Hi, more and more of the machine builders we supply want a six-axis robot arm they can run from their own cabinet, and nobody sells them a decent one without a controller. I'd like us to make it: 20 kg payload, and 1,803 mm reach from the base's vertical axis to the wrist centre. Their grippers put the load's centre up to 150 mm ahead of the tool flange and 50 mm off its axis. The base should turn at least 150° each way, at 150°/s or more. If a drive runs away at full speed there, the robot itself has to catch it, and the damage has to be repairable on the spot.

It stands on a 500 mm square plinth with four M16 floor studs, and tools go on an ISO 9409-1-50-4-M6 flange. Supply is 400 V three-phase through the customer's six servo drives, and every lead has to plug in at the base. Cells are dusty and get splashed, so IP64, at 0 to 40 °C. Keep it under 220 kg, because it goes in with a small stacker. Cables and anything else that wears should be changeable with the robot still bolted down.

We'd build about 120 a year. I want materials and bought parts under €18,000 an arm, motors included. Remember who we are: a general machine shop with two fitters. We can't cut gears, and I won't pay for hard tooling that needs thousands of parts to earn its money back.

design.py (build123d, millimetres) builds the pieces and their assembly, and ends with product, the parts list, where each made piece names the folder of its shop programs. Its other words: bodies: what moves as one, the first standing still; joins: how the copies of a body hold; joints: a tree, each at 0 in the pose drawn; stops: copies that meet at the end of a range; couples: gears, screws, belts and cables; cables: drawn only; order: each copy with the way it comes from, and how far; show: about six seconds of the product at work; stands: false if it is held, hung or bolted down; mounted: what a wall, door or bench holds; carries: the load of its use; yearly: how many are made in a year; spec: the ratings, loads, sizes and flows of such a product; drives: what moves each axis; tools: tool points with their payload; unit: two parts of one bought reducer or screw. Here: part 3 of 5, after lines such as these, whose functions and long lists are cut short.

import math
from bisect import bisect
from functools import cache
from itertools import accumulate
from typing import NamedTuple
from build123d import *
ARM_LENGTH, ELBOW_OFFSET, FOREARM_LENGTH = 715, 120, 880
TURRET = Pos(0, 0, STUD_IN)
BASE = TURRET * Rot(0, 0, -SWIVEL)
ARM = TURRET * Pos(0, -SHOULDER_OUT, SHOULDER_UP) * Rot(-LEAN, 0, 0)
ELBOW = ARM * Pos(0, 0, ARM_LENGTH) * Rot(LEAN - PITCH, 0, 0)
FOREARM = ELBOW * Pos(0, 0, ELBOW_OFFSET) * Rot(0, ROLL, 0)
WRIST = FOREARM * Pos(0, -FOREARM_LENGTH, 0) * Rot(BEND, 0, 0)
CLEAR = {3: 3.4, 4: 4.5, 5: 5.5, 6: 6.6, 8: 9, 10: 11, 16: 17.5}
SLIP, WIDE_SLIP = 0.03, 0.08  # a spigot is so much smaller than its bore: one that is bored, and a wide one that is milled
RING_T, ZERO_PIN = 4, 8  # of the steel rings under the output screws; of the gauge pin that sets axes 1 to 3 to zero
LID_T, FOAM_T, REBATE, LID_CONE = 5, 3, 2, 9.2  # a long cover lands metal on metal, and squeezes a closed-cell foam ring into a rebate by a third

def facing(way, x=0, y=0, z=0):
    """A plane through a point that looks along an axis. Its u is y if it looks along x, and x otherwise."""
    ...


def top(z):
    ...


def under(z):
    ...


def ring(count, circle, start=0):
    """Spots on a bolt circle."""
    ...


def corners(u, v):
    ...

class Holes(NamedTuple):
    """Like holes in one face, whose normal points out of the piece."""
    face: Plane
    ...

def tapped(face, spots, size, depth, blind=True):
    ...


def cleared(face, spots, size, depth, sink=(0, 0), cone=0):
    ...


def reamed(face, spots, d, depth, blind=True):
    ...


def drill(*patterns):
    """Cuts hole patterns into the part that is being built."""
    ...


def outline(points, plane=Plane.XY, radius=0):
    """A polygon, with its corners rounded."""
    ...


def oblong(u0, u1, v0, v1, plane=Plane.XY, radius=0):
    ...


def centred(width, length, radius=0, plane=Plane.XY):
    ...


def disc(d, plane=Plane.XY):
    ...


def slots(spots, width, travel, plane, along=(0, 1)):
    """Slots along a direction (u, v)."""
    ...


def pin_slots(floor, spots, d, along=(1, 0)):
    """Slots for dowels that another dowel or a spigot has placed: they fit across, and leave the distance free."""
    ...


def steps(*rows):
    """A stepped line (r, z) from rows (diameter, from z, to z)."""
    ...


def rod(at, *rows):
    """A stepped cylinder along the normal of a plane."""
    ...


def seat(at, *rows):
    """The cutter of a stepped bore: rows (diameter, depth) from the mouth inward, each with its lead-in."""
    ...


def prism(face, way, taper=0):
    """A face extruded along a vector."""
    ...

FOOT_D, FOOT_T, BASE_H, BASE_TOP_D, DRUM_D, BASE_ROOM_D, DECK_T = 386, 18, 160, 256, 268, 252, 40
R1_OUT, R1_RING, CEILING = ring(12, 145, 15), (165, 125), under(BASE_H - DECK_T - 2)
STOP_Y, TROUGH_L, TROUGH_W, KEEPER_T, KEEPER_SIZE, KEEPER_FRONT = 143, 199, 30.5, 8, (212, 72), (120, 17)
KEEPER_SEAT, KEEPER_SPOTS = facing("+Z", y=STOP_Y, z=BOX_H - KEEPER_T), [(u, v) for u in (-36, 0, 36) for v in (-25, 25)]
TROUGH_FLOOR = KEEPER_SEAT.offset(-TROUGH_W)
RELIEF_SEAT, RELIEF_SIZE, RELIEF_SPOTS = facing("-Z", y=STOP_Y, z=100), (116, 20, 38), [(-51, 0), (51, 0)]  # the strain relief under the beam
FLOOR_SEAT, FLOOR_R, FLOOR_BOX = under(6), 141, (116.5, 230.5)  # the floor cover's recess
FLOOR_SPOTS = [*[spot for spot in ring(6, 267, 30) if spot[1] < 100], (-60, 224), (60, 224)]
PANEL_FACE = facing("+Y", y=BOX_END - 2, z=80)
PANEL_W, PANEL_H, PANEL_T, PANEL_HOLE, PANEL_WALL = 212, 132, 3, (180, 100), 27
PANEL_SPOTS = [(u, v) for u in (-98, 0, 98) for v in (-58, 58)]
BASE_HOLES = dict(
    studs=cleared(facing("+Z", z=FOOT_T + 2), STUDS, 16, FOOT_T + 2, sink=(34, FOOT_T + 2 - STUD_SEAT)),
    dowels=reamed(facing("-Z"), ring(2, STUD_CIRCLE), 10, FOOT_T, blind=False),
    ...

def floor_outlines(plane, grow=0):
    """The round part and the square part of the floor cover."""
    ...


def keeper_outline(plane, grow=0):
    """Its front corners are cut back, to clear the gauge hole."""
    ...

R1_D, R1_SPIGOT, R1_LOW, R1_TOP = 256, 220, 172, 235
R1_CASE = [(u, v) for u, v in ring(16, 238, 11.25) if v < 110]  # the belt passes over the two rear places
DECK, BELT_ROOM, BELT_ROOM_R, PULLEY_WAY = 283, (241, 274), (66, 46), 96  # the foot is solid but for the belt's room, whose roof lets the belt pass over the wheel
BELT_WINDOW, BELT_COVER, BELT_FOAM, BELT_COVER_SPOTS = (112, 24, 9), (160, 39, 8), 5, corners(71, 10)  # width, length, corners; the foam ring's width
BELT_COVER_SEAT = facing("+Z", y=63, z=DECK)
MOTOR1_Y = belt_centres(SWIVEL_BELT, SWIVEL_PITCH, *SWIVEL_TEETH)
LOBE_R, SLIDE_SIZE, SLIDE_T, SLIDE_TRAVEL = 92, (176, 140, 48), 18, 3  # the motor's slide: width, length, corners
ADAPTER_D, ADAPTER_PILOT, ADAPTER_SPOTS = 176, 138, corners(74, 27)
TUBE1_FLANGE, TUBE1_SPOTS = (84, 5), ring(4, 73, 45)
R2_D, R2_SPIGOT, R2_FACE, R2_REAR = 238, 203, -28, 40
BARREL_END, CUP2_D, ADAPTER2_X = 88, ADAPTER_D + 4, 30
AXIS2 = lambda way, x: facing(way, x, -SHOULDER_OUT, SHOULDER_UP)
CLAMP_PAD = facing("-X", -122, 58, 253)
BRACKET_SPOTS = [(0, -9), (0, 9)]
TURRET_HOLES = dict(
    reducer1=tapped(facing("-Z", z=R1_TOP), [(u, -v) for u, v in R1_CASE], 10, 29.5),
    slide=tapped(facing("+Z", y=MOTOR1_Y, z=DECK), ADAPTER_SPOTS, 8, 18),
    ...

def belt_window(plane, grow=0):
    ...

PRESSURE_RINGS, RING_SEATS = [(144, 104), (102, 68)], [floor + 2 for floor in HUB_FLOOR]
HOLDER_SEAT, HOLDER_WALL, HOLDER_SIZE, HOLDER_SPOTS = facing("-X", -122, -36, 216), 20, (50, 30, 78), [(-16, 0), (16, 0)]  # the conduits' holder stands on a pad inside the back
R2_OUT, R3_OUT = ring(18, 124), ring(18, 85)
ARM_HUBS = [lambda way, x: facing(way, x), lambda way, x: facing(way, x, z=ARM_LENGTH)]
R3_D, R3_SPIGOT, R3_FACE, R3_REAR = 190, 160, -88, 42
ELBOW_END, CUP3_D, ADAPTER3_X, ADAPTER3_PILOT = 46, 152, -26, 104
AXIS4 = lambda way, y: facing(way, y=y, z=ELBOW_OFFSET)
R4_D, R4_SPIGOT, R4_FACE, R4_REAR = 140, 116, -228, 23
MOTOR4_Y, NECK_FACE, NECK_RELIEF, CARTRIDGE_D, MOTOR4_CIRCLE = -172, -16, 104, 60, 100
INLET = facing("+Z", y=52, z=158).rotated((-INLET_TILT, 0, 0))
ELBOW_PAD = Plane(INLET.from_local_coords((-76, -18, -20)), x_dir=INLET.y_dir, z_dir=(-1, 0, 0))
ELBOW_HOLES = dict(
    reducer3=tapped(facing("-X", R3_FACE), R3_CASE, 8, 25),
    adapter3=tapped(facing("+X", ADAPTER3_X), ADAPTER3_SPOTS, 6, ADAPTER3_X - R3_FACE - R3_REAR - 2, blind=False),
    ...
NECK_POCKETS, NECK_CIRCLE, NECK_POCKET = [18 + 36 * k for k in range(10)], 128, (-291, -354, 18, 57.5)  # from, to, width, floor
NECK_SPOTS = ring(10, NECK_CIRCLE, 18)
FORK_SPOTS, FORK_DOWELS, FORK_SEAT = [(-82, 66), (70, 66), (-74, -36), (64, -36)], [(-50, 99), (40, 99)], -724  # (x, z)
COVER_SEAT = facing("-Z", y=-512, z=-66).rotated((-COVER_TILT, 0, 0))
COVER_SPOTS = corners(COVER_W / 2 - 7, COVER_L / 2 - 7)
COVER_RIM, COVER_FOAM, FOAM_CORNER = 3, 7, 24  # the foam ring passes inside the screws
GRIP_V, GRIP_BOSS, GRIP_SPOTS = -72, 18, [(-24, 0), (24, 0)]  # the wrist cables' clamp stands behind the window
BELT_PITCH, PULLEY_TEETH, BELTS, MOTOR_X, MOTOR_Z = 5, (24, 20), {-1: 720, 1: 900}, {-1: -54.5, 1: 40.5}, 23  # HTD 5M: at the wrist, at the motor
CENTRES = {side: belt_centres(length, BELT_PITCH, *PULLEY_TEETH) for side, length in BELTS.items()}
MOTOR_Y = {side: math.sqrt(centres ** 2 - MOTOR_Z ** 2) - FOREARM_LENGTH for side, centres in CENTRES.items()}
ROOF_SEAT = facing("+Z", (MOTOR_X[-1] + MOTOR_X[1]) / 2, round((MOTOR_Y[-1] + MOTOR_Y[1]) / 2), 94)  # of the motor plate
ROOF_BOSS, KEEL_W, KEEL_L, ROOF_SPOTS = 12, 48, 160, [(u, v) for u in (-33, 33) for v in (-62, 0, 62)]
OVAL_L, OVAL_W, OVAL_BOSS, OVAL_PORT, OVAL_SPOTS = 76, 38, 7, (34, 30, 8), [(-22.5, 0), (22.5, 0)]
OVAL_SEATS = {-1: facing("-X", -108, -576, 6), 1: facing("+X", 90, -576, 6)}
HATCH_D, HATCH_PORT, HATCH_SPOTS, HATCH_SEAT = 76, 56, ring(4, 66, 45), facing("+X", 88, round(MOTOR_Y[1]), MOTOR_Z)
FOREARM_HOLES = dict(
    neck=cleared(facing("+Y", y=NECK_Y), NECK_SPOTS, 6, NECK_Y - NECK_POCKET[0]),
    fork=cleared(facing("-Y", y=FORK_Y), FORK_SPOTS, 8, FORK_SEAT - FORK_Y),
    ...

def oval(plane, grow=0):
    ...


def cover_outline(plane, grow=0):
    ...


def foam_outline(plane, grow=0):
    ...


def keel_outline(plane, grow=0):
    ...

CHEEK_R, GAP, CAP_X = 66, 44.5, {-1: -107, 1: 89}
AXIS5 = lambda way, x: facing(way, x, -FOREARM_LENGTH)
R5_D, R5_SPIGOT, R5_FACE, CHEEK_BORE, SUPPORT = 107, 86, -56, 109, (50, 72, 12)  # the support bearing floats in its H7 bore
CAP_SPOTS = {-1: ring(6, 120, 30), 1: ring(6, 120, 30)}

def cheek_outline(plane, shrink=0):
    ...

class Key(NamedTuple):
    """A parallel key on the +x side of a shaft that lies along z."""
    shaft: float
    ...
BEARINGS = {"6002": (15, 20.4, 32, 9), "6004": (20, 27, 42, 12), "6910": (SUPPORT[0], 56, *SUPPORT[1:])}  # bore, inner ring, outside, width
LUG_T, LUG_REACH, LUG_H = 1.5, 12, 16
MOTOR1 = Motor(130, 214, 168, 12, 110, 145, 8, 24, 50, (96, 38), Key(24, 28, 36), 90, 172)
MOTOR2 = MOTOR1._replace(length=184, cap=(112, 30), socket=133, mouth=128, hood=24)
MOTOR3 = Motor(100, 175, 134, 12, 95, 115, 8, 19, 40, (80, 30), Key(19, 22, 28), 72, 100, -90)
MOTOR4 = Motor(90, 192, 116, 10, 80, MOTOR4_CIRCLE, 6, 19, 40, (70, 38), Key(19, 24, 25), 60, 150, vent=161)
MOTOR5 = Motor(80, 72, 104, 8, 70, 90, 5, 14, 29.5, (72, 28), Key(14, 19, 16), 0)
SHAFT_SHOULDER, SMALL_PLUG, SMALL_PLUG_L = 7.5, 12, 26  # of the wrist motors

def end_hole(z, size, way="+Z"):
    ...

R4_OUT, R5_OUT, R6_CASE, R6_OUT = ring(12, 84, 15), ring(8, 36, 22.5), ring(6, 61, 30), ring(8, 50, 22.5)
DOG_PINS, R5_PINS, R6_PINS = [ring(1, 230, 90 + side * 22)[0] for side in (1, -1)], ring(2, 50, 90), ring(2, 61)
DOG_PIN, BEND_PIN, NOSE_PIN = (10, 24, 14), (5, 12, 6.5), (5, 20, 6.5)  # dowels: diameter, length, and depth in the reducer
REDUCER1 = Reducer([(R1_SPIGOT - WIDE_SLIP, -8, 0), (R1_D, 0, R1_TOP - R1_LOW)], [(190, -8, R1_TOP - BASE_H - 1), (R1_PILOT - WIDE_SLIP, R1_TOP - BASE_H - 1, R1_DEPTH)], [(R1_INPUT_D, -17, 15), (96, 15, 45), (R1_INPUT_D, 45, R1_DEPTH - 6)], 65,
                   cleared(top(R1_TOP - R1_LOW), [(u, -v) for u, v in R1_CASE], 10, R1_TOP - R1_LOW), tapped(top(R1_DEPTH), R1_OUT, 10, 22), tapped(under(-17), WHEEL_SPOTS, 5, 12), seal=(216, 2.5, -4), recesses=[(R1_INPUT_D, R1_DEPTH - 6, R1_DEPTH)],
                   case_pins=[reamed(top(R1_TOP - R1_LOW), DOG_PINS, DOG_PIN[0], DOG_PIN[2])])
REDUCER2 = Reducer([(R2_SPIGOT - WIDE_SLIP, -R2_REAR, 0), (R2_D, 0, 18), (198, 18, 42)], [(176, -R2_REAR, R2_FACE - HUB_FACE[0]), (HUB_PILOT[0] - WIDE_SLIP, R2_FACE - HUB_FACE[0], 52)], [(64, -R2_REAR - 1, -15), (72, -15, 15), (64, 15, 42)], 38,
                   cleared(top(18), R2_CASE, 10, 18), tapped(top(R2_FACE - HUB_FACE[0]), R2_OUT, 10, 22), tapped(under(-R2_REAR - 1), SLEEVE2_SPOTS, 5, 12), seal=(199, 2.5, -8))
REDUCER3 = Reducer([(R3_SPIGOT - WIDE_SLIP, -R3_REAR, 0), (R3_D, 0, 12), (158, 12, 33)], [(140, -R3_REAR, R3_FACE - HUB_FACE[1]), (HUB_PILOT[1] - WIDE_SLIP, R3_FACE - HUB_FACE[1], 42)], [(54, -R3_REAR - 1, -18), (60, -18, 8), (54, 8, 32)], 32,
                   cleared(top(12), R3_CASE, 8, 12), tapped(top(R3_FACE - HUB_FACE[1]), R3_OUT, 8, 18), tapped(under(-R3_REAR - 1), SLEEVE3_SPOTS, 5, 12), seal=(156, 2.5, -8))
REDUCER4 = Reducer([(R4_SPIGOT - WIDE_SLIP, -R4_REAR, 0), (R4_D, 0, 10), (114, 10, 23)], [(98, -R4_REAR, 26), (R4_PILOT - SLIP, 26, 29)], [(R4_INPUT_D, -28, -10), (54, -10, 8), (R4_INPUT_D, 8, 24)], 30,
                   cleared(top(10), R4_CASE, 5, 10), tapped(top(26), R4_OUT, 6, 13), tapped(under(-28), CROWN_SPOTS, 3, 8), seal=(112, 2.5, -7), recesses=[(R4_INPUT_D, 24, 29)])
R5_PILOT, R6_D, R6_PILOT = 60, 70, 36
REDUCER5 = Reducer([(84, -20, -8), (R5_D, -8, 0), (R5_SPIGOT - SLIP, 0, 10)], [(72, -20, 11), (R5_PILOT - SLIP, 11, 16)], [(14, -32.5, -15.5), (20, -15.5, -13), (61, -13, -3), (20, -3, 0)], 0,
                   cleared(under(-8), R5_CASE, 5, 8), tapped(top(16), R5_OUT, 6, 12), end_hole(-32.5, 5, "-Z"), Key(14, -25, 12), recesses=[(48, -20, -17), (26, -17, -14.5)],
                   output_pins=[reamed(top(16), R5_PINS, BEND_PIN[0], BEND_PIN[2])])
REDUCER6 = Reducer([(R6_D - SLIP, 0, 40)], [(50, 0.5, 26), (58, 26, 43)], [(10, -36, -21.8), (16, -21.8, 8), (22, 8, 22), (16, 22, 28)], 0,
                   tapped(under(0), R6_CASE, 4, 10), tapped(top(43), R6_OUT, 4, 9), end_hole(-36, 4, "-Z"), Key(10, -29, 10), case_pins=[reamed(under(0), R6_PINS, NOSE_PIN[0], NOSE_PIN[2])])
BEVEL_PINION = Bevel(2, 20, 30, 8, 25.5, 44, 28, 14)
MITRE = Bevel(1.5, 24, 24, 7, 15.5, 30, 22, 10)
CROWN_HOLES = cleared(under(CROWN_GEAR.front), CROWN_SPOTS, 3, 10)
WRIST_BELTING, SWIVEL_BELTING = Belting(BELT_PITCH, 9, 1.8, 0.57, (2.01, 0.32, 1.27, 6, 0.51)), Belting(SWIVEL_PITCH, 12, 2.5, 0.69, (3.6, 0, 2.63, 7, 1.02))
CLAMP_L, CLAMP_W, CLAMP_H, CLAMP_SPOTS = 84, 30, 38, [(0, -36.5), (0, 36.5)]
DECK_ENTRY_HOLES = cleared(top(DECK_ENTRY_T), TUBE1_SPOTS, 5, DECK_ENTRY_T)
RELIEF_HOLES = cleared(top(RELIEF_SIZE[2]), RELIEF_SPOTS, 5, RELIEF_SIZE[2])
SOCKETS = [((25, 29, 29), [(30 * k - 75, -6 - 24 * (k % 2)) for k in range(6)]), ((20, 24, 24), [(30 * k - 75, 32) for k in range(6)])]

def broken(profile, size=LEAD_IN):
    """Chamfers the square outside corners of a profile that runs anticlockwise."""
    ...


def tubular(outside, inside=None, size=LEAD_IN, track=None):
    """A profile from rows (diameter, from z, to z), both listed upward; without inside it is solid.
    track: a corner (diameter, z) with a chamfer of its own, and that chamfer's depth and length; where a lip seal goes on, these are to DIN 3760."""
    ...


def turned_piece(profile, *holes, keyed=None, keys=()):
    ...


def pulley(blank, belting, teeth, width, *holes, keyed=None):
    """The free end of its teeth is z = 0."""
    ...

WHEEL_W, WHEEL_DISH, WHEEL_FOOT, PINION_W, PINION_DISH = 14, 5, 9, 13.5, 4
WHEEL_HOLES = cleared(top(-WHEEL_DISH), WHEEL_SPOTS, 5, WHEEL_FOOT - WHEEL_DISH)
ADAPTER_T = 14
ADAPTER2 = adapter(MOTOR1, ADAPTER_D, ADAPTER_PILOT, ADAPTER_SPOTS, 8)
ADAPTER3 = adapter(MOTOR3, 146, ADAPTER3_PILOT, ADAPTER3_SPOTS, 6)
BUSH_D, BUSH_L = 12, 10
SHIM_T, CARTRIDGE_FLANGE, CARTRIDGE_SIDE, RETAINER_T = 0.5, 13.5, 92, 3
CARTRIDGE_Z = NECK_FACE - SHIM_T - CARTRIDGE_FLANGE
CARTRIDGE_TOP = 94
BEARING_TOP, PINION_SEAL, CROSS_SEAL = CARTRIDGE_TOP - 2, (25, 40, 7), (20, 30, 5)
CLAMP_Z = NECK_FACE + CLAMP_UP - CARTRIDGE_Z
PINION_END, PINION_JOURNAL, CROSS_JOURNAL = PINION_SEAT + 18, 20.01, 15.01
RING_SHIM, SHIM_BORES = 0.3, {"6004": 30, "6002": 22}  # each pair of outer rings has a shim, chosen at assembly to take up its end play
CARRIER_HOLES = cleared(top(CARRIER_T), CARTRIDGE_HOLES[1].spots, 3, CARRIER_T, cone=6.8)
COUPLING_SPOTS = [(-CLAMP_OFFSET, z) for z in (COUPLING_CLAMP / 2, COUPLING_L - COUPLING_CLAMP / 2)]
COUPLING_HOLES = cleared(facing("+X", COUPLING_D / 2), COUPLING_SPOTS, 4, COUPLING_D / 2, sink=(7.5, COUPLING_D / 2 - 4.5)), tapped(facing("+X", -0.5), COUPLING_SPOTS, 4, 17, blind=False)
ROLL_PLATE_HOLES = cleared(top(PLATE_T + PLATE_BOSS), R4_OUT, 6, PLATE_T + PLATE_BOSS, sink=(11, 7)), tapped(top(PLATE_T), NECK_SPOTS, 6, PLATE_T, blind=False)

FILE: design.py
# Trunnion and cross shaft: z is the distance from the wrist centre. The support bearing slips on, and the retainer clamps its inner ring, clear of the trunnion's end.
WRIST_HALF, WRIST_BORE, TRUNNION_D, TRUNNION_FOOT, TRUNNION_FACE, TRUNNION_END = 42.5, 48, 71, 31, 36, 57.5
TRUNNION_SPOTS = ring(6, 61, 30)
CROSS_SEAT, SUPPORT_SEAT = TRUNNION_END - 2 * BEARINGS["6002"][3], TRUNNION_END - SUPPORT[2]
CROSS_SEAL_SEAT = CROSS_SEAT - 1.5  # the narrow seal is bottomed here, so the shaft's lead-in ends 1 outside it
TRUNNION_RIM, TRUNNION_FLOOR = TRUNNION_END - 0.3, CROSS_SEAT - RING_SHIM
TRUNNION = tubular([(WRIST_BORE - SLIP, TRUNNION_FOOT, TRUNNION_FACE), (TRUNNION_D, TRUNNION_FACE, 44), (53, 44, SUPPORT_SEAT), (SUPPORT[0] - 0.02, SUPPORT_SEAT, TRUNNION_RIM)],
                   [(CROSS_SEAL[1], TRUNNION_FOOT, CROSS_SEAL_SEAT), (27, CROSS_SEAL_SEAT, TRUNNION_FLOOR), (BEARINGS["6002"][2], TRUNNION_FLOOR, TRUNNION_RIM)], 0.3)
TRUNNION_HOLES = cleared(top(44), TRUNNION_SPOTS, 4, 44 - TRUNNION_FACE, sink=(7.5, 4.3)), tapped(top(TRUNNION_RIM), ring(4, 41, 45), 3, 8)
PULLEY_L, PULLEY_FLANGE, PULLEY_W, DISC_T = 17.5, 44, 10.5, 3.5
CROSS_SHAFT = tubular([(9.99, 16, MITRE.back + 0.2), (CROSS_SEAL[0], MITRE.back + 0.2, CROSS_SEAT), (CROSS_JOURNAL, CROSS_SEAT, TRUNNION_END - 0.3), (13.99, TRUNNION_END - 0.3, TRUNNION_END + PULLEY_L - 0.5)],
                      size=0.3, track=(CROSS_SEAL[0], MITRE.back + 0.2, 1, 1.8))
CROSS_KEYS = Key(10, 23, 10), Key(14, TRUNNION_END + 8.5, 14)
CROSS_HOLES = end_hole(16, 4, "-Z"), end_hole(TRUNNION_END + PULLEY_L - 0.5, 5)


def make_trunnion():
    return turned_piece(TRUNNION, *TRUNNION_HOLES)


def make_cross_shaft():
    return turned_piece(CROSS_SHAFT, *CROSS_HOLES, keys=CROSS_KEYS)


# Pulleys of the wrist. The motors' have a flat disc whose hub is sunk in them, so that a belt passes between disc and wall.
MOTOR_FLANGE, MOTOR_DISC_T, DISC_HUB, DISC_SUNK = 38, 1.5, 20, 4.5
MOTOR_PULLEY_END = MOTOR5.reach + 0.5 + DISC_SUNK
PULLEY_HUB, HUB_CHAMFER = 22, 1  # the hub's chamfer lets it bear on a bearing's inner ring alone


def pulley_blank(length, teeth, flange, sunk=0):
    bore = [(14.02, -length, -sunk), (DISC_HUB + 0.1, -sunk, 0)] if sunk else [(14.02, -length, 0)]
    outside = [(PULLEY_HUB, -length, -PULLEY_W - 2), (flange, -PULLEY_W - 2, -PULLEY_W), (WRIST_BELTING.rim(teeth), -PULLEY_W, 0)]
    return tubular(outside, bore, 0.3, (PULLEY_HUB, -length, HUB_CHAMFER, HUB_CHAMFER))


DRIVE_PULLEY, MOTOR_PULLEY = pulley_blank(PULLEY_L, PULLEY_TEETH[0], PULLEY_FLANGE), pulley_blank(MOTOR_PULLEY_END - SHAFT_SHOULDER, PULLEY_TEETH[1], MOTOR_FLANGE, DISC_SUNK)
MOTOR_DISC = broken([(2.75, -DISC_SUNK), *steps((DISC_HUB, -DISC_SUNK, 0), (MOTOR_FLANGE, 0, MOTOR_DISC_T)), (5.6, MOTOR_DISC_T), (2.75, MOTOR_DISC_T - 2.85)], 0.3)
PULLEY_DISC = [(2.75, 0), (PULLEY_FLANGE / 2, 0), (PULLEY_FLANGE / 2, 1.5), (9, DISC_T), (5.6, DISC_T), (2.75, DISC_T - 2.85)]


def make_drive_pulley():
    return pulley(DRIVE_PULLEY, WRIST_BELTING, PULLEY_TEETH[0], PULLEY_W, keyed=14)


def make_motor_pulley():
    return pulley(MOTOR_PULLEY, WRIST_BELTING, PULLEY_TEETH[1], PULLEY_W, keyed=14)


def make_pulley_disc():
    return turned_piece(PULLEY_DISC)


def make_motor_disc():
    return turned_piece(MOTOR_DISC)


# Tool flange, ISO 9409-1-50-4-M6: z = 0 lies on the reducer
FLANGE_T = 12
TOOL_FLANGE = tubular([(R6_PILOT - SLIP, -2.5, 0), (63, 0, FLANGE_T)], [(12, -2.5, FLANGE_T - 7), (31.5, FLANGE_T - 7, FLANGE_T)])
FLANGE_HOLES = (cleared(top(FLANGE_T), R6_OUT, 4, FLANGE_T, sink=(7.5, 7)), tapped(top(FLANGE_T), ring(4, 50, 45), 6, FLANGE_T, blind=False), reamed(top(FLANGE_T), [(0, 25)], 6, 7))


def zero_notch(z, start, end):
    """The notches in the flange and in the nose stand in line when axis 6 is at zero."""
    return oblong(-1.5, 1.5, start, end, top(z - 1), 1.4)


FLANGE_NOTCH = zero_notch(FLANGE_T, 29, 35)


def make_tool_flange():
    with BuildPart() as flange:
        add(turned_piece(TOOL_FLANGE, *FLANGE_HOLES))
        extrude(FLANGE_NOTCH, 1, mode=Mode.SUBTRACT)
    return flange.part


# ================================================================ milled pieces of the wrist
WRIST_R, HEX_HIGH, HEX_FLAT, NOSE_Y, NOSE_L, NOSE_WEB, NOSE_PILOT, HEX_BACK = 44, 41, 29, -45, 47, 7, 46, -38
HEXAGON = [(WRIST_HALF, 0), (HEX_FLAT, HEX_HIGH), (-HEX_FLAT, HEX_HIGH), (-WRIST_HALF, 0), (-HEX_FLAT, -HEX_HIGH), (HEX_FLAT, -HEX_HIGH)]
NOSE_SPOTS, WRIST_FLOOR = corners(24.5, 34), -30
WRIST_BORES = dict(
    far=(facing("+X", WRIST_HALF), (TRUNNION_D + 0.5, WRIST_HALF - TRUNNION_FACE), (WRIST_BORE, WRIST_HALF - WRIST_FLOOR)),
    near=(facing("-X", -WRIST_HALF), (R5_PILOT, R5_FACE + REDUCER5.face + WRIST_HALF)),
    front=(facing("-Y", y=NOSE_Y), (NOSE_PILOT, -NOSE_Y)))
WRIST_HOLES = dict(
    reducer=cleared(facing("+X", WRIST_FLOOR), R5_OUT, 6, WRIST_FLOOR + WRIST_HALF),
    trunnion=tapped(facing("+X", TRUNNION_FACE), TRUNNION_SPOTS, 4, 10),
    nose=tapped(facing("-Y", y=NOSE_Y), NOSE_SPOTS, 5, 13),
    gauge=reamed(under(-HEX_HIGH), [(-18, 31), (-18, 40)], 3, 5),
    oil=tapped(top(WRIST_R), [(-12, 0), (12, 0)], 8, WRIST_R - WRIST_BORE / 2 + 0.5, blind=False))  # in and out
BEND_SLOT_DEPTH, NOSE_SLOT_DEPTH = BEND_PIN[1] - BEND_PIN[2] + 0.5, NOSE_PIN[1] - NOSE_PIN[2] - NOSE_WEB + 0.5
BEND_SLOTS = pin_slots(facing("-X", R5_FACE + REDUCER5.face + BEND_SLOT_DEPTH), R5_PINS, BEND_PIN[0], (0, 1))
NOSE_SLOTS, WEB_SLOTS = (pin_slots(floor, R6_PINS, NOSE_PIN[0]) for floor in (facing("-Y", y=NOSE_Y + NOSE_SLOT_DEPTH), under(NOSE_WEB + 0.5)))
NOSE_BORES = (top(NOSE_L), (R6_D, NOSE_L - NOSE_WEB), (24, NOSE_L + 3))
NOSE_HOLES = cleared(top(NOSE_L), NOSE_SPOTS, 5, NOSE_L, sink=(9.5, 7)), cleared(under(0), R6_CASE, 4, NOSE_WEB, sink=(7.5, 4.3))
NOSE_NOTCH = zero_notch(NOSE_L, 32, 45)


def wrist_outline(plane):
    with BuildSketch(plane) as side:
        Circle(WRIST_R)
        with Locations((NOSE_Y / 2, 0)):
            Rectangle(-NOSE_Y, 2 * HEX_HIGH)
        fillet(side.vertices().filter_by_position(Axis.X, NOSE_Y + 1, 0), 12)
    return side.sketch.faces()[0]


def nose_outline(plane):
    return outline(HEXAGON, plane, 3)


def make_wrist_body():
    with BuildPart() as body:
        extrude(wrist_outline(facing("+X")), WRIST_HALF, both=True)
        with BuildSketch(facing("-Y", y=HEX_BACK)):
            Rectangle(120, 120)
            add(nose_outline(Plane.XY), mode=Mode.SUBTRACT)
        extrude(amount=20, mode=Mode.SUBTRACT)
        add([seat(*bore) for bore in WRIST_BORES.values()], mode=Mode.SUBTRACT)
        extrude(BEND_SLOTS, BEND_SLOT_DEPTH, mode=Mode.SUBTRACT)
        extrude(NOSE_SLOTS, NOSE_SLOT_DEPTH, mode=Mode.SUBTRACT)
        drill(*WRIST_HOLES.values())
    return body.part


def make_wrist_nose():
    with BuildPart() as nose:
        extrude(nose_outline(Plane.XY), NOSE_L)
        add(rod(Plane.XY, (NOSE_PILOT - SLIP, -3, 0)))
        add(seat(*NOSE_BORES), mode=Mode.SUBTRACT)
        extrude(NOSE_NOTCH, 1, mode=Mode.SUBTRACT)
        extrude(WEB_SLOTS, NOSE_WEB + 0.5, mode=Mode.SUBTRACT)
        drill(*NOSE_HOLES)
    return nose.part


# ================================================================ milled seats of the belt motors.
# The swivel motor's slide: the motor's face is z = 0. A screw through the turret's lug pulls it back to set the belt
SLIDE_BORES = (under(0), (MOTOR1.spigot, 4), (90, SLIDE_T))
SLIDE_HOLES = tapped(under(0), MOTOR1.spots, MOTOR1.screw, SLIDE_T, blind=False), tapped(facing("-Y", y=-SLIDE_SIZE[1] / 2, z=SLIDE_T / 2), [(0, 0)], 6, 16)
SLIDE_SLOTS = slots(ADAPTER_SPOTS, CLEAR[8], SLIDE_TRAVEL, top(SLIDE_T))


def make_swivel_motor_slide():
    with BuildPart() as slide:
        extrude(centred(*SLIDE_SIZE), SLIDE_T)
        add(seat(*SLIDE_BORES), mode=Mode.SUBTRACT)
        extrude(SLIDE_SLOTS, -SLIDE_T, mode=Mode.SUBTRACT)
        drill(*SLIDE_HOLES)
    return slide.part


# The wrist motors hang from a plate in the forearm's roof, which takes their heat. With its cover off, each hanger is eased,
# driven back along the keel by a cone-point screw that bears on the side of a countersink, and clamped again
TENSION, ROOF_T, KEEL_H, HEAD_ROOM = 2, 10, 19, 9.5
HANGER_V = [y - ROOF_SEAT.origin.Y for y in MOTOR_Y.values()]
HANGER_SPOTS = [[(u, middle + v) for u, v in corners(15, 16)] for middle in HANGER_V]
HANGER_SLOTS, HEAD_SLOTS = (slots(sum(HANGER_SPOTS, []), width, TENSION, top(ROOF_T - HEAD_ROOM)) for width in (CLEAR[6], 13))
ROOF_HOLES = dict(
    forearm=cleared(top(ROOF_T), ROOF_SPOTS, 5, ROOF_T, sink=(9.5, 5.5)),
    cover=tapped(top(ROOF_T), COVER_SPOTS, 4, ROOF_T, blind=False),
    jacks=tapped(top(ROOF_T), [(0, v + TENSION) for v in HANGER_V], 8, ROOF_T + KEEL_H, blind=False))
# The hanger: the motor's face is z = 0, and x points up
HANGER_W, HANGER_LEG, HANGER_LOW, HANGER_FOOT, HANGER_LIP, JACK_CONE = 84, 8, -39, 9, 2, 14
HANGER_TOP, HANGER_MIDDLE = ROOF_SEAT.origin.Z - KEEL_H - MOTOR_Z, (MOTOR_X[-1] - MOTOR_X[1]) / 2
HANGER_END, HANGER_SEAT = HANGER_MIDDLE - KEEL_W / 2 - 5, facing("+X", HANGER_TOP, 0, HANGER_MIDDLE)
HANGER_BORES = (under(0), (MOTOR5.spigot, 3.5), (46, HANGER_LEG))
HANGER_HOLES = dict(
    motor=cleared(top(HANGER_LEG), MOTOR5.spots, 5, HANGER_LEG, sink=(10, 3)),
    clamp=tapped(HANGER_SEAT, corners(16, 15), 6, HANGER_FOOT, blind=False),
    jack=Holes(HANGER_SEAT, [(0, 0)], 5, HANGER_FOOT, cone=JACK_CONE))
HANGER_ROOM = oblong(HANGER_LOW - 12, HANGER_TOP - HANGER_FOOT, -HANGER_W / 2 - 12, HANGER_W / 2 + 12, radius=10)
HANGER_WAY = centred(HANGER_W + 24, KEEL_W + 0.1, 10, HANGER_SEAT)


def make_motor_plate():
    with BuildPart() as roof:
        extrude(cover_outline(Plane.XY), ROOF_T)
        extrude(keel_outline(Plane.XY), -KEEL_H)
        extrude(foam_outline(top(ROOF_T), 0.3), -REBATE, mode=Mode.SUBTRACT)
        extrude(HEAD_SLOTS, HEAD_ROOM, mode=Mode.SUBTRACT)
        extrude(HANGER_SLOTS, -KEEL_H - 1, mode=Mode.SUBTRACT)
        drill(*ROOF_HOLES.values())
    return roof.part


def make_motor_hanger():
    with BuildPart() as hanger:
        extrude(oblong(HANGER_LOW, HANGER_TOP + HANGER_LIP, -HANGER_W / 2, HANGER_W / 2, top(HANGER_END)), HANGER_LEG - HANGER_END)
        extrude(HANGER_ROOM, HANGER_END, mode=Mode.SUBTRACT)
        extrude(HANGER_WAY, HANGER_LIP, mode=Mode.SUBTRACT)
        add(seat(*HANGER_BORES), mode=Mode.SUBTRACT)
        drill(*HANGER_HOLES.values())
    return hanger.part


# ================================================================ sheet pieces: each stands on z = 0
COVER_T, GASKET_T, GASKET_SET = 2.5, 1.5, 1  # a gasket's thickness as cut, and when it is screwed down; it is of soft foam, which follows a thin cover between its screws
EARTH_SPOT, CONTACT_T = (-79, -39), 0.8  # a serrated washer bonds the stud to the panel, whose back is left bare


def plate(face, thick, *holes):
    """holes: (diameter, spots), or a face to cut out."""
    with BuildPart() as sheet:
        with BuildSketch():
            add(face)
            for hole in holes:
                if isinstance(hole, Face):
                    add(hole, mode=Mode.SUBTRACT)
                else:
                    with Locations(*hole[1]):
                        Circle(hole[0] / 2, mode=Mode.SUBTRACT)
        extrude(amount=thick)
    return sheet.part

def drilled(blank, *patterns):
    with BuildPart() as piece:
        add(blank)
        drill(*patterns)
    return piece.part


def make_connector_panel():
    return plate(centred(PANEL_W, PANEL_H, 6), PANEL_T, (CLEAR[5], PANEL_SPOTS), *[(sizes[0] + 0.4, spots) for sizes, spots in SOCKETS], (CLEAR[8], [EARTH_SPOT]))


def make_panel_gasket():
    return plate(centred(PANEL_W, PANEL_H, 6), GASKET_T, (CLEAR[5], PANEL_SPOTS), centred(*PANEL_HOLE, 12))


def floor_outline():
    with BuildSketch() as floor:
        add(floor_outlines(Plane.XY))
    return floor.sketch.faces()[0]


def make_floor_cover():
    return plate(floor_outline(), COVER_T, (CLEAR[4], FLOOR_SPOTS))


def make_floor_gasket():
    with BuildSketch() as window:
        add(floor_outlines(Plane.XY, -14))
    return plate(floor_outline(), GASKET_T, (CLEAR[4], FLOOR_SPOTS), window.sketch.faces()[0])


# Under the heads of the output screws, steel rings spread the preload: the castings bear 170 MPa at most
def pressure_ring(sizes, size, spots):
    return plate(disc(sizes[0]), RING_T, disc(sizes[1]), (CLEAR[size], spots))


def make_swivel_pressure_ring():
    return pressure_ring(R1_RING, 10, R1_OUT)


def make_shoulder_pressure_ring():
    return pressure_ring(PRESSURE_RINGS[0], 10, R2_OUT)


def make_elbow_pressure_ring():
    return pressure_ring(PRESSURE_RINGS[1], 8, R3_OUT)


# The swivel's stop. The dog lies under the two front screws of the reducer's case, and two hardened dowels, in a hole and a slot, take its load. At SWIVEL_STOP degrees each way
# its tab meets the horn of a block, which lies in the base's trough between two sleeves, each on a washer with a buffer bonded to it. The drive's peak gives 14 kN, and a sleeve
# bears 20 before it yields. In an overrun it folds up at some 22 kN over 45, which with the block's friction takes 1200 J; the arm at full reach, load and speed
# brings 1000, rotors included. The sleeve is then renewed, with the robot on its floor: a rail holds the block's front edge and stays under the reducer's case,
# while the keeper and its three screws lie wholly outside that case, lift straight off, and uncover both sleeves.
SWIVEL_STOP, DOG_T, DOG_R, DOG_ARC, DOG_TAB = 172, 10, (98, 132), 28, 145
DOG_SPOTS = [(u, -v) for u, v in R1_CASE if v < -110]
DOG_HOLES = cleared(top(DOG_T), DOG_SPOTS, 10, DOG_T, sink=(17, DOG_T / 2)), reamed(top(DOG_T), DOG_PINS[:1], DOG_PIN[0], DOG_T, blind=False)
DOG_SLOT = pin_slots(top(-0.5), DOG_PINS[1:], DOG_PIN[0])[0]
BLOCK_L, BLOCK_W, SLEEVE_SUNK, STOP_SLEEVE, STOP_STROKE, STOP_BUFFER = 56, 30, 4, (20, 1.5, 68), 45, (30, 5)  # the sleeve's diameter, wall and length
HORN_W, HORN = 18, [(36, BASE_H - TROUGH_FLOOR.origin.Z), (14, R1_LOW - 1 - TROUGH_FLOOR.origin.Z)]  # its foot and its tip: length, height
BLOCK_ENDS = [facing(way, side * BLOCK_L / 2, 0, BLOCK_W / 2) for way, side in (("+X", 1), ("-X", -1))]
RAIL_HOLES, KEEPER_HOLES = (cleared(top(KEEPER_T), KEEPER_SPOTS[k::2], 8, KEEPER_T, cone=18.2) for k in (0, 1))
HORN_SLOT, RAIL_L, RAIL_PLAY = (HORN[0][0] + 2 * STOP_STROKE + 4, HORN_W + 1, 3), 96, 1  # the rail's length along the slot; its ends run forward and outward at 45 degrees


def dog_blank():
    """The tab's flanks lie flat on the horn when they meet it."""
    flank = [Vector(-HORN[1][0] / 2, r).rotate(Axis.Z, SWIVEL_STOP - 180) for r in (DOG_R[1] - 10, DOG_TAB)]
    with BuildSketch() as dog:
        Circle(DOG_R[1])
        Circle(DOG_R[0], mode=Mode.SUBTRACT)
        add(outline([(0, 0), *[ring(1, 4 * DOG_R[1], 90 + side * DOG_ARC)[0] for side in (-1, 1)]]), mode=Mode.INTERSECT)
        add(outline([*[(p.X, p.Y) for p in flank], *[(-p.X, p.Y) for p in flank[::-1]]]))
        fillet(vertices().filter_by(lambda corner: abs(corner.X) > 1), 1.5)
    return plate(dog.face(), DOG_T)


def make_stop_dog():
    with BuildPart() as dog:
        add(dog_blank())
        extrude(DOG_SLOT, DOG_T + 0.5, mode=Mode.SUBTRACT)
        drill(*DOG_HOLES)
    return dog.part


def make_stop_block():
    with BuildPart() as block:
        extrude(centred(BLOCK_L, BLOCK_W), BLOCK_W)
        for length, height in HORN:
            extrude(centred(length, HORN_W, 1), height)
        add([rod(end, (STOP_SLEEVE[0] + 0.2, -SLEEVE_SUNK, 0)) for end in BLOCK_ENDS], mode=Mode.SUBTRACT)
    return block.part


def make_stop_sleeve():
    d, wall, length = STOP_SLEEVE
    return plate(disc(d), length, disc(d - 2 * wall))


def trough_cover(mode, grow=0):
    """What the rail takes of the plate over the trough, or what it leaves."""
    end = [(RAIL_L / 2 + grow - HORN_SLOT[1] / 2 - v, v) for v in (0, -KEEPER_SIZE[1])]
    rail = outline([*[(-u, v) for u, v in end], *end[::-1]])
    with BuildSketch() as cover:
        add(keeper_outline(Plane.XY))
        add(centred(*HORN_SLOT), mode=Mode.SUBTRACT)
        add(rail, mode=mode)
        fillet(vertices().filter_by(lambda corner: rail.outer_wire().distance_to(corner) < 0.01), 1.5)
    return plate(cover.face(), KEEPER_T)


def keeper_blank():
    return trough_cover(Mode.SUBTRACT, RAIL_PLAY)


def make_stop_keeper():
    return drilled(keeper_blank(), KEEPER_HOLES)


def rail_blank():
    return trough_cover(Mode.INTERSECT)


def make_keeper_rail():
    return drilled(rail_blank(), RAIL_HOLES)


COVER_HOLES, BELT_COVER_HOLES = (cleared(top(LID_T), spots, 4, LID_T, cone=LID_CONE) for spots in (COVER_SPOTS, BELT_COVER_SPOTS))


def cover_blank():
    return plate(cover_outline(Plane.XY), LID_T)


def make_forearm_cover():
    return drilled(cover_blank(), COVER_HOLES)


def make_cover_gasket():
    return plate(foam_outline(Plane.XY), FOAM_T, foam_outline(Plane.XY, -COVER_FOAM))


def belt_cover_blank():
    return plate(centred(*BELT_COVER), LID_T)


def make_belt_cover():
    return drilled(belt_cover_blank(), BELT_COVER_HOLES)


def make_belt_gasket():
    return plate(belt_window(Plane.XY, BELT_FOAM), FOAM_T, belt_window(Plane.XY))


def make_pulley_hatch():
    return plate(disc(HATCH_D), COVER_T, (CLEAR[4], HATCH_SPOTS))


def make_hatch_gasket():
    return plate(disc(HATCH_D), GASKET_T, (CLEAR[4], HATCH_SPOTS), disc(HATCH_PORT))


def make_oval_plate():
    return plate(oval(Plane.XY), COVER_T, (CLEAR[4], OVAL_SPOTS))


def make_oval_gasket():
    return plate(oval(Plane.XY), GASKET_T, (CLEAR[4], OVAL_SPOTS), centred(*OVAL_PORT))


def make_near_cap():
    return plate(cheek_outline(Plane.XY, 1), COVER_T, (CLEAR[4], CAP_SPOTS[-1]))


def make_far_cap():
    return plate(disc(2 * CHEEK_R - 2), COVER_T, (CLEAR[4], CAP_SPOTS[1]))


def make_cap_gasket():
    return plate(disc(2 * CHEEK_R - 1), GASKET_T, (CLEAR[4], CAP_SPOTS[1]), (CHEEK_BORE, [(0, 0)]))


def make_bevel_shim():
    return plate(centred(CARTRIDGE_SIDE - 2, CARTRIDGE_SIDE - 2, 12), SHIM_T, (CARTRIDGE_D + 1, [(0, 0)]), (CLEAR[6], MOTOR4.spots))


RETAINER_HOLES = cleared(top(RETAINER_T), TRUNNION_HOLES[1].spots, 3, RETAINER_T, cone=6.8)


def retainer_blank():
    return plate(disc(54), RETAINER_T, disc(27))


def make_trunnion_retainer():
    return drilled(retainer_blank(), RETAINER_HOLES)


STRAP_T, STRAP_CLAMP = 4, (36, 27)  # where the clamp stands, from the turret's pad: low enough for the arm to lie back on its buffer


def make_turret_strap():
    u, v = STRAP_CLAMP
    edge = [(-14, v - CLAMP_L / 2), (u + 15, v - CLAMP_L / 2), (u + 15, v + CLAMP_L / 2 + 1), (u - 15, v + CLAMP_L / 2 + 1), (u - 26, 18), (-14, 18)]
    return plate(outline(edge, radius=4), STRAP_T, (CLEAR[6], BRACKET_SPOTS), (CLEAR[5], [(u + a, v + b) for a, b in CLAMP_SPOTS]))


class Angle(NamedTuple):
    """A bent bracket. Its foot lies on z = 0 from x = -foot; its leg rises from x = 0, with its outer face there."""
    thick: float
    radius: float
    foot: float
    leg: float
    width: float
    foot_holes: list  # faces, in (x, y)
    leg_holes: list  # faces, in (z, y)


def bent(angle):
    t, r = angle.thick, angle.radius
    with BuildPart() as bracket:
        with BuildSketch(Plane.XZ) as side:
            Polygon((-angle.foot, 0), (0, 0), (0, angle.leg), (-t, angle.leg), (-t, t), (-angle.foot, t), align=None)
            fillet(side.vertices().sort_by_distance((0, 0, 0))[0], r + t)
            fillet(side.vertices().sort_by_distance((-t, t, 0))[0], r)
        extrude(amount=angle.width / 2, both=True)
        for plane, holes in ((Plane.XY, angle.foot_holes), (Plane((0, 0, 0), x_dir=(0, 0, 1), z_dir=(-1, 0, 0)), angle.leg_holes)):
            add([prism(hole.moved(plane.location), plane.z_dir * t) for hole in holes], mode=Mode.SUBTRACT)
    return bracket.part


def screw_holes(size, spots):
    return [disc(CLEAR[size]).moved(Pos(*spot)) for spot in spots]


SHELF_RISE, SHELF_IN = 50, 32  # the clamp's shelf, from the elbow's pad
SHELF_YAW = 30  # the clamp is turned forward by so much: when the elbow folds back behind the arm, the conduits leave it towards the arm's flank
SHELF_SPOTS = [(-SHELF_IN - v * math.sin(math.radians(SHELF_YAW)), -v * math.cos(math.radians(SHELF_YAW))) for _, v in CLAMP_SPOTS]
SHELF = Angle(3, 3, 58, SHELF_RISE + 12, 80, screw_holes(5, SHELF_SPOTS), screw_holes(6, [(SHELF_RISE, v) for _, v in BRACKET_SPOTS]))


def make_elbow_shelf():
    return bent(SHELF)


# ================================================================ where the pieces stand
def on(frame, plane, z=0, turn=0):
    """A place on a plane of a link, so far along its normal and turned about it."""
    return frame * plane.location * Pos(0, 0, z) * Rot(0, 0, turn)


def spots(place, points, z=0):
    return [place * Pos(u, v, z) for u, v in points]


def heads(place, holes):
    return [place * head for head in holes.seats()]


FLIP = Rot(180, 0, 0)
AT_R1, AT_R1_OUT = on(TURRET, under(R1_TOP)), on(BASE, under(R1_TOP))
AT_R2, AT_R2_OUT = on(TURRET, AXIS2("-X", R2_FACE)), on(ARM, ARM_HUBS[0]("-X", R2_FACE))
AT_R3, AT_R3_OUT = on(ELBOW, facing("-X", R3_FACE)), on(ARM, ARM_HUBS[1]("-X", R3_FACE))
AT_R4, AT_R4_OUT = on(ELBOW, AXIS4("-Y", R4_FACE)), on(FOREARM, facing("-Y", y=R4_FACE))
AT_R5, AT_R5_OUT = on(FOREARM, AXIS5("+X", R5_FACE)), on(WRIST, facing("+X", R5_FACE))
AT_NOSE = on(WRIST, facing("-Y", y=NOSE_Y))
AT_R6 = AT_NOSE * Pos(0, 0, NOSE_WEB)
MITRE_TURN = 180 / MITRE.teeth
AT_R6_IN, AT_FLANGE = AT_R6 * Rot(0, 0, MITRE_TURN), AT_R6 * Pos(0, 0, REDUCER6.face)
AT_M1 = on(TURRET, facing("-Z", y=MOTOR1_Y, z=DECK + SLIDE_T))
AT_ROTOR1 = AT_M1 * Rot(0, 0, 90)
AT_WHEEL, AT_PINION = on(TURRET, top(R1_TOP - REDUCER1.input[0][1] + WHEEL_FOOT)), AT_ROTOR1 * Pos(0, 0, MOTOR1.reach + 0.5 + PINION_DISH)
AT_PINION_WASHER, AT_BELT_COVER = AT_PINION * Pos(0, 0, -PINION_DISH), on(TURRET, BELT_COVER_SEAT)
AT_BLOCK, AT_KEEPER = on(BASE, TROUGH_FLOOR), on(BASE, KEEPER_SEAT)
AT_STOP_SLEEVES = [on(AT_BLOCK, end, -SLEEVE_SUNK) for end in BLOCK_ENDS]
AT_SWIVEL_BELT = AT_WHEEL * Pos(0, 0, -WHEEL_W / 2 - 0.5) * Rot(0, 0, 90)
AT_TUBE, AT_DECK_ENTRY, AT_DOG = on(TURRET, top(DECK)), on(TURRET, top(DECK + TUBE1_FLANGE[1])), on(TURRET, under(R1_LOW))
AT_RELIEF, AT_FLOOR = on(BASE, RELIEF_SEAT), on(BASE, top(FLOOR_SEAT.origin.Z - GASKET_SET - COVER_T))
AT_RINGS = [on(BASE, CEILING), *[on(ARM, hub("-X", x)) for hub, x in zip(ARM_HUBS, RING_SEATS)]]
AT_ROTOR2 = on(TURRET, AXIS2("-X", ADAPTER2_X + ADAPTER_T))
AT_M2 = AT_ROTOR2 * Rot(0, 0, -90)
AT_M3 = on(ELBOW, facing("-X", ADAPTER3_X + ADAPTER_T))
AT_SLEEVE2, AT_SLEEVE3 = AT_R2 * Pos(0, 0, REDUCER2.input[0][1]), AT_R3 * Pos(0, 0, REDUCER3.input[0][1])
AT_M4 = on(ELBOW, facing("+Z", y=MOTOR4_Y, z=CARTRIDGE_Z))
AT_COUPLING = AT_M4 * Pos(0, 0, CLAMP_Z - COUPLING_SPOTS[1][1])
AT_BEVEL, AT_CROWN = on(ELBOW, facing("-Z", y=MOTOR4_Y, z=ELBOW_OFFSET)), on(ELBOW, AXIS4("-Y", MOTOR4_Y))
AT_PLATE = AT_R4_OUT * Pos(0, 0, REDUCER4.face)
AT_CROSS, AT_MITRE = on(WRIST, facing("+X")), on(WRIST, facing("-Y"), turn=MITRE_TURN)
OUTWARD = {-1: "-X", 1: "+X"}
AT_ROTOR = {side: on(FOREARM, facing(way, MOTOR_X[side], MOTOR_Y[side], MOTOR_Z)) for side, way in OUTWARD.items()}
AT_MOTOR, AT_HANGER = ({side: place * Rot(0, 0, turn * side) for side, place in AT_ROTOR.items()} for turn in (-90, 90))
PULLEY_X = {side: x + side * MOTOR_PULLEY_END for side, x in MOTOR_X.items()}
AT_PULLEYS = [on(frame, facing(OUTWARD[side], PULLEY_X[side], y, z)) for side, frame, y, z in (
    (-1, FOREARM, -FOREARM_LENGTH, 0), (1, WRIST, 0, 0), (-1, FOREARM, MOTOR_Y[-1], MOTOR_Z), (1, FOREARM, MOTOR_Y[1], MOTOR_Z))]
AT_BELT = {side: on(FOREARM, AXIS5("+X", x - side * PULLEY_W / 2), turn=math.degrees(math.asin(MOTOR_Z / CENTRES[side]))) for side, x in PULLEY_X.items()}
AT_ROOF, AT_GRIP = on(FOREARM, ROOF_SEAT), on(FOREARM, COVER_SEAT, -GRIP_BOSS) * Pos(0, GRIP_V) * FLIP
AT_CAP = {side: on(FOREARM, AXIS5(OUTWARD[side], x)) for side, x in CAP_X.items()}
AT_PANEL, AT_COVERS = on(BASE, PANEL_FACE, GASKET_SET), [on(FOREARM, COVER_SEAT), on(FOREARM, ROOF_SEAT, ROOF_T)]
AT_STRAP = on(TURRET, CLAMP_PAD)
AT_SHELF = on(ELBOW, Plane(ELBOW_PAD.offset(SHELF.thick).origin + INLET.z_dir * SHELF_RISE, x_dir=(-1, 0, 0), z_dir=-INLET.z_dir))
AT_CLAMPS = [AT_STRAP * Pos(*STRAP_CLAMP, STRAP_T), AT_SHELF * Pos(-SHELF_IN, 0, 0) * FLIP * Rot(0, 0, SHELF_YAW)]
AT_HOLDER = on(ARM, HOLDER_SEAT)
AT_PROTECTORS = [on(ARM, Plane(centre, x_dir=(1, 0, 0), z_dir=way)) for centre, way in (((-216, 79, -72), (0, -0.55, 0.84)), ((-206, 24, 46), (0, -0.24, 0.97)))]
AT_PLUGS = [[on(place, motor.sockets[kind]) for place, motor in ((AT_M1, MOTOR1), (AT_M2, MOTOR2), (AT_M3, MOTOR3), (AT_M4, MOTOR4))] for kind in (0, 1)]
AT_OVALS, AT_HATCH = [on(FOREARM, plane, GASKET_SET) for plane in OVAL_SEATS.values()], on(FOREARM, HATCH_SEAT, GASKET_SET)
AT_LUGS = [BASE * BASE_HOLES["earth"].seats()[0] * Rot(0, 0, 90), AT_PANEL * Pos(*EARTH_SPOT, -CONTACT_T) * FLIP]
AT_BONDS = [TURRET * TURRET_HOLES["earth"].seats()[0] * Rot(0, 0, 90), AT_RINGS[1] * Rot(0, 0, 90)]
AT_SMALL_PLUGS = [[on(place, MOTOR5.sockets[kind]) for place in AT_MOTOR.values()] for kind in (0, 1)]
AT_ENDS = [AT_BEVEL * Pos(0, 0, BEVEL_PINION.front) * FLIP, AT_CROSS * Pos(0, 0, MITRE.front) * FLIP, AT_MITRE * Pos(0, 0, MITRE.front) * FLIP]
AT_SLEEVE_ENDS = [AT_ROTOR2 * Pos(0, 0, MOTOR2.reach + 0.5), AT_M3 * Pos(0, 0, MOTOR3.reach + 0.5)]
AT_BUSHES = [at for place, unit in ((AT_SLEEVE2, REDUCER2), (AT_SLEEVE3, REDUCER3)) for at in spots(place * FLIP, unit.input_holes.spots)]
AT_SLIDE_WASHERS = spots(AT_M1 * FLIP, ADAPTER_SPOTS)
AT_HANGER_WASHERS = spots(AT_ROOF, sum(HANGER_SPOTS, []), ROOF_T - HEAD_ROOM)
STUD_L, END_WASHERS, WASHER_T, JACK_L = 64, [(5.3, 20, 1.5), (4.3, 14, 1), (8.4, 30, 3), (6.4, 24, 2.5)], 1.6, 25

# But for the earth's and the low-headed ones, cap screws are of class 12.9. Those that bear straight on aluminium, or have under 2.5 diameters of thread in it,
# are tightened as class 8.8 (M5: 6 Nm, M10: 48 Nm). Every screw is set with threadlocker; those over a flat gasket are drawn down only to its set thickness.
# The bevel pairs run in gear oil. Metal faces that close an oil chamber, the turret or the forearm get liquid flange sealant, and the plugs thread sealant
SCREWS = {  # name: standard, size, length, places, body (or one for each place)
    "Swivel case screw": ("ISO4762", 10, 90, spots(AT_DOG, [spot for spot in REDUCER1.case_holes.spots if spot not in DOG_SPOTS]), "turret"),
    "Stop dog screw": ("DIN7984", 10, 90, heads(AT_DOG, DOG_HOLES[0]), "turret"),
    "Keeper screw": ("ISO10642", 8, 30, heads(AT_KEEPER, KEEPER_HOLES), "base"),
    "Keeper rail screw": ("ISO10642", 8, 30, heads(AT_KEEPER, RAIL_HOLES), "base"),
    "Swivel output screw": ("ISO4762", 10, 60, spots(AT_RINGS[0], R1_OUT, RING_T), "base"),
    "Wheel screw": ("ISO4762", 5, 12, heads(AT_WHEEL, WHEEL_HOLES), "swivel input"),
    "Large end screw": ("ISO7380", 8, 20, [place * Pos(0, 0, END_WASHERS[2][2]) for place in (AT_PINION_WASHER, AT_SLEEVE_ENDS[0])], ["swivel rotor", "shoulder rotor"]),
    "Swivel motor screw": ("ISO4762", 8, 25, heads(AT_M1, MOTOR1.holes), "turret"),
    "Slide screw": ("ISO4762", 8, 35, [place * Pos(0, 0, WASHER_T) for place in AT_SLIDE_WASHERS], "turret"),
    "Pull screw": ("ISO4762", 6, 30, heads(TURRET, TURRET_HOLES["pull"]), "turret"),
    "Belt cover screw": ("ISO10642", 4, 12, heads(AT_BELT_COVER, BELT_COVER_HOLES), "turret"),
    "Deck entry screw": ("ISO4762", 5, 25, heads(AT_DECK_ENTRY, DECK_ENTRY_HOLES), "turret"),
    "Strain relief screw": ("ISO4762", 5, 45, heads(AT_RELIEF, RELIEF_HOLES), "base"),
    "Floor cover screw": ("ISO7380", 4, 10, [at * FLIP for at in spots(AT_FLOOR, FLOOR_SPOTS)], "base"),
    "Grease plug": ("ISO4026", 10, 10, heads(ELBOW * Pos(-0.5, 0, 0), ELBOW_HOLES["grease"]), "elbow housing"),
    "Wrist oil plug": ("ISO4026", 8, 8, heads(WRIST * Pos(0, 0, -0.5), WRIST_HOLES["oil"]), "wrist"),
    "Shoulder case screw": ("ISO4762", 10, 45, heads(AT_R2, REDUCER2.case_holes), "turret"),
    "Bush screw": ("ISO4762", 5, 20, [place * Pos(0, 0, BUSH_L) for place in AT_BUSHES], ["shoulder rotor"] * 6 + ["elbow rotor"] * 6),
    "Shoulder adapter screw": ("ISO4762", 8, 30, heads(AT_ROTOR2, ADAPTER2[2]), "turret"),
    "Shoulder motor screw": ("ISO4762", 8, 25, heads(AT_M2, MOTOR2.holes), "turret"),
    "Shoulder output screw": ("ISO4762", 10, 50, spots(AT_RINGS[1], R2_OUT, RING_T), "upper arm"),
    "Elbow output screw": ("ISO4762", 8, 40, spots(AT_RINGS[2], R3_OUT, RING_T), "upper arm"),
    "Elbow case screw": ("ISO4762", 8, 35, heads(AT_R3, REDUCER3.case_holes), "elbow housing"),
    "Elbow end screw": ("ISO7380", 6, 16, [AT_SLEEVE_ENDS[1] * Pos(0, 0, END_WASHERS[3][2])], "elbow rotor"),
    "Elbow adapter screw": ("ISO4762", 6, 30, heads(AT_M3, ADAPTER3[2]), "elbow housing"),
    "Elbow motor screw": ("ISO4762", 8, 25, heads(AT_M3, MOTOR3.holes), "elbow housing"),
    "Roll case screw": ("ISO4762", 5, 25, heads(AT_R4, REDUCER4.case_holes), "elbow housing"),
    "Crown screw": ("ISO4762", 3, 12, heads(AT_CROWN, CROWN_HOLES), "roll input"),
    "Roll plate screw": ("ISO4762", 6, 20, heads(AT_PLATE, ROLL_PLATE_HOLES[0]), "forearm"),
    "Coupling screw": ("ISO4762", 4, 14, heads(AT_COUPLING, COUPLING_HOLES[0]), "roll rotor"),
    "Coupling plug": ("ISO4026", 10, 8, heads(ELBOW * Pos(-0.5, 0, 0), ELBOW_HOLES["coupling"]), "elbow housing"),
    "Cartridge retainer screw": ("ISO10642", 3, 16, heads(AT_M4 * Pos(0, 0, CARTRIDGE_TOP), CARRIER_HOLES), "elbow housing"),
    "Pinion end screw": ("ISO7380", 5, 12, [AT_ENDS[0] * Pos(0, 0, END_WASHERS[0][2])], "roll rotor"),
    "Roll motor screw": ("ISO4762", 6, 35, heads(AT_M4, MOTOR4.holes), "elbow housing"),
    "Neck screw": ("ISO4762", 6, 35, spots(on(FOREARM, facing("-Y", y=NECK_POCKET[0])), NECK_SPOTS), "forearm"),
    "Fork screw": ("ISO4762", 8, 35, spots(on(FOREARM, facing("+Y", y=FORK_SEAT)), [(x, -z) for x, z in FORK_SPOTS]), "forearm"),
    "Bend case screw": ("ISO4762", 5, 18, heads(AT_R5, REDUCER5.case_holes), "forearm"),
    "Bend output screw": ("ISO4762", 6, 20, heads(WRIST, WRIST_HOLES["reducer"]), "wrist"),
    "Trunnion screw": ("ISO4762", 4, 12, heads(AT_CROSS, TRUNNION_HOLES[0]), "wrist"),
    "Trunnion retainer screw": ("ISO10642", 3, 8, heads(AT_CROSS * Pos(0, 0, TRUNNION_END), RETAINER_HOLES), "wrist"),
    "Mitre end screw": ("ISO7380", 4, 8, [place * Pos(0, 0, END_WASHERS[1][2]) for place in AT_ENDS[1:]], ["cross shaft", "flange input"]),
    "Flange case screw": ("ISO4762", 4, 12, heads(AT_NOSE, NOSE_HOLES[1]), "wrist"),
    "Nose screw": ("ISO4762", 5, 50, heads(AT_NOSE, NOSE_HOLES[0]), "wrist"),
    "Flange screw": ("ISO4762", 4, 12, heads(AT_FLANGE, FLANGE_HOLES[0]), "flange"),
    "Motor plate screw": ("ISO4762", 5, 16, heads(AT_ROOF, ROOF_HOLES["forearm"]), "forearm"),
    "Hanger screw": ("ISO4762", 6, 30, [place * Pos(0, 0, WASHER_T) for place in AT_HANGER_WASHERS], "forearm"),
    "Jack screw": ("ISO4027", 8, JACK_L, spots(AT_ROOF, ROOF_HOLES["jacks"].spots, JACK_L + 1 + TENSION - JACK_CONE / 2 - KEEL_H), "forearm"),
    "Cable grip screw": ("ISO4762", 4, 20, heads(FOREARM, FOREARM_HOLES["grip"]), "forearm"),

    "Wrist motor screw": ("ISO7380", 5, 12, [head for place in AT_HANGER.values() for head in heads(place, HANGER_HOLES["motor"])], "forearm"),
    "Pulley screw": ("ISO10642", 5, 12, [place * Pos(0, 0, DISC_T) for place in AT_PULLEYS[:2]], ["bend input", "cross shaft"]),
    "Motor disc screw": ("ISO10642", 5, 16, [place * Pos(0, 0, MOTOR_DISC_T) for place in AT_PULLEYS[2:]], ["bend rotor", "flange rotor"]),
    "Cap screw": ("ISO7380", 4, 10, [head for side, place in AT_CAP.items() for head in spots(place, CAP_SPOTS[side], GASKET_SET + COVER_T)], "forearm"),
    "Cover screw": ("ISO10642", 4, 12, [head for place in AT_COVERS for head in heads(place, COVER_HOLES)], "forearm"),
    "Hatch screw": ("ISO7380", 4, 10, spots(AT_HATCH, HATCH_SPOTS, COVER_T), "forearm"),
    "Oval plate screw": ("ISO7380", 4, 10, [head for place in AT_OVALS for head in spots(place, OVAL_SPOTS, COVER_T)], "forearm"),
    "Panel screw": ("ISO4762", 5, 12, spots(AT_PANEL, PANEL_SPOTS, PANEL_T), "base"),
    "Earth stud": ("ISO4762", 8, 25, [AT_LUGS[1] * Pos(0, 0, LUG_T)], "base"),
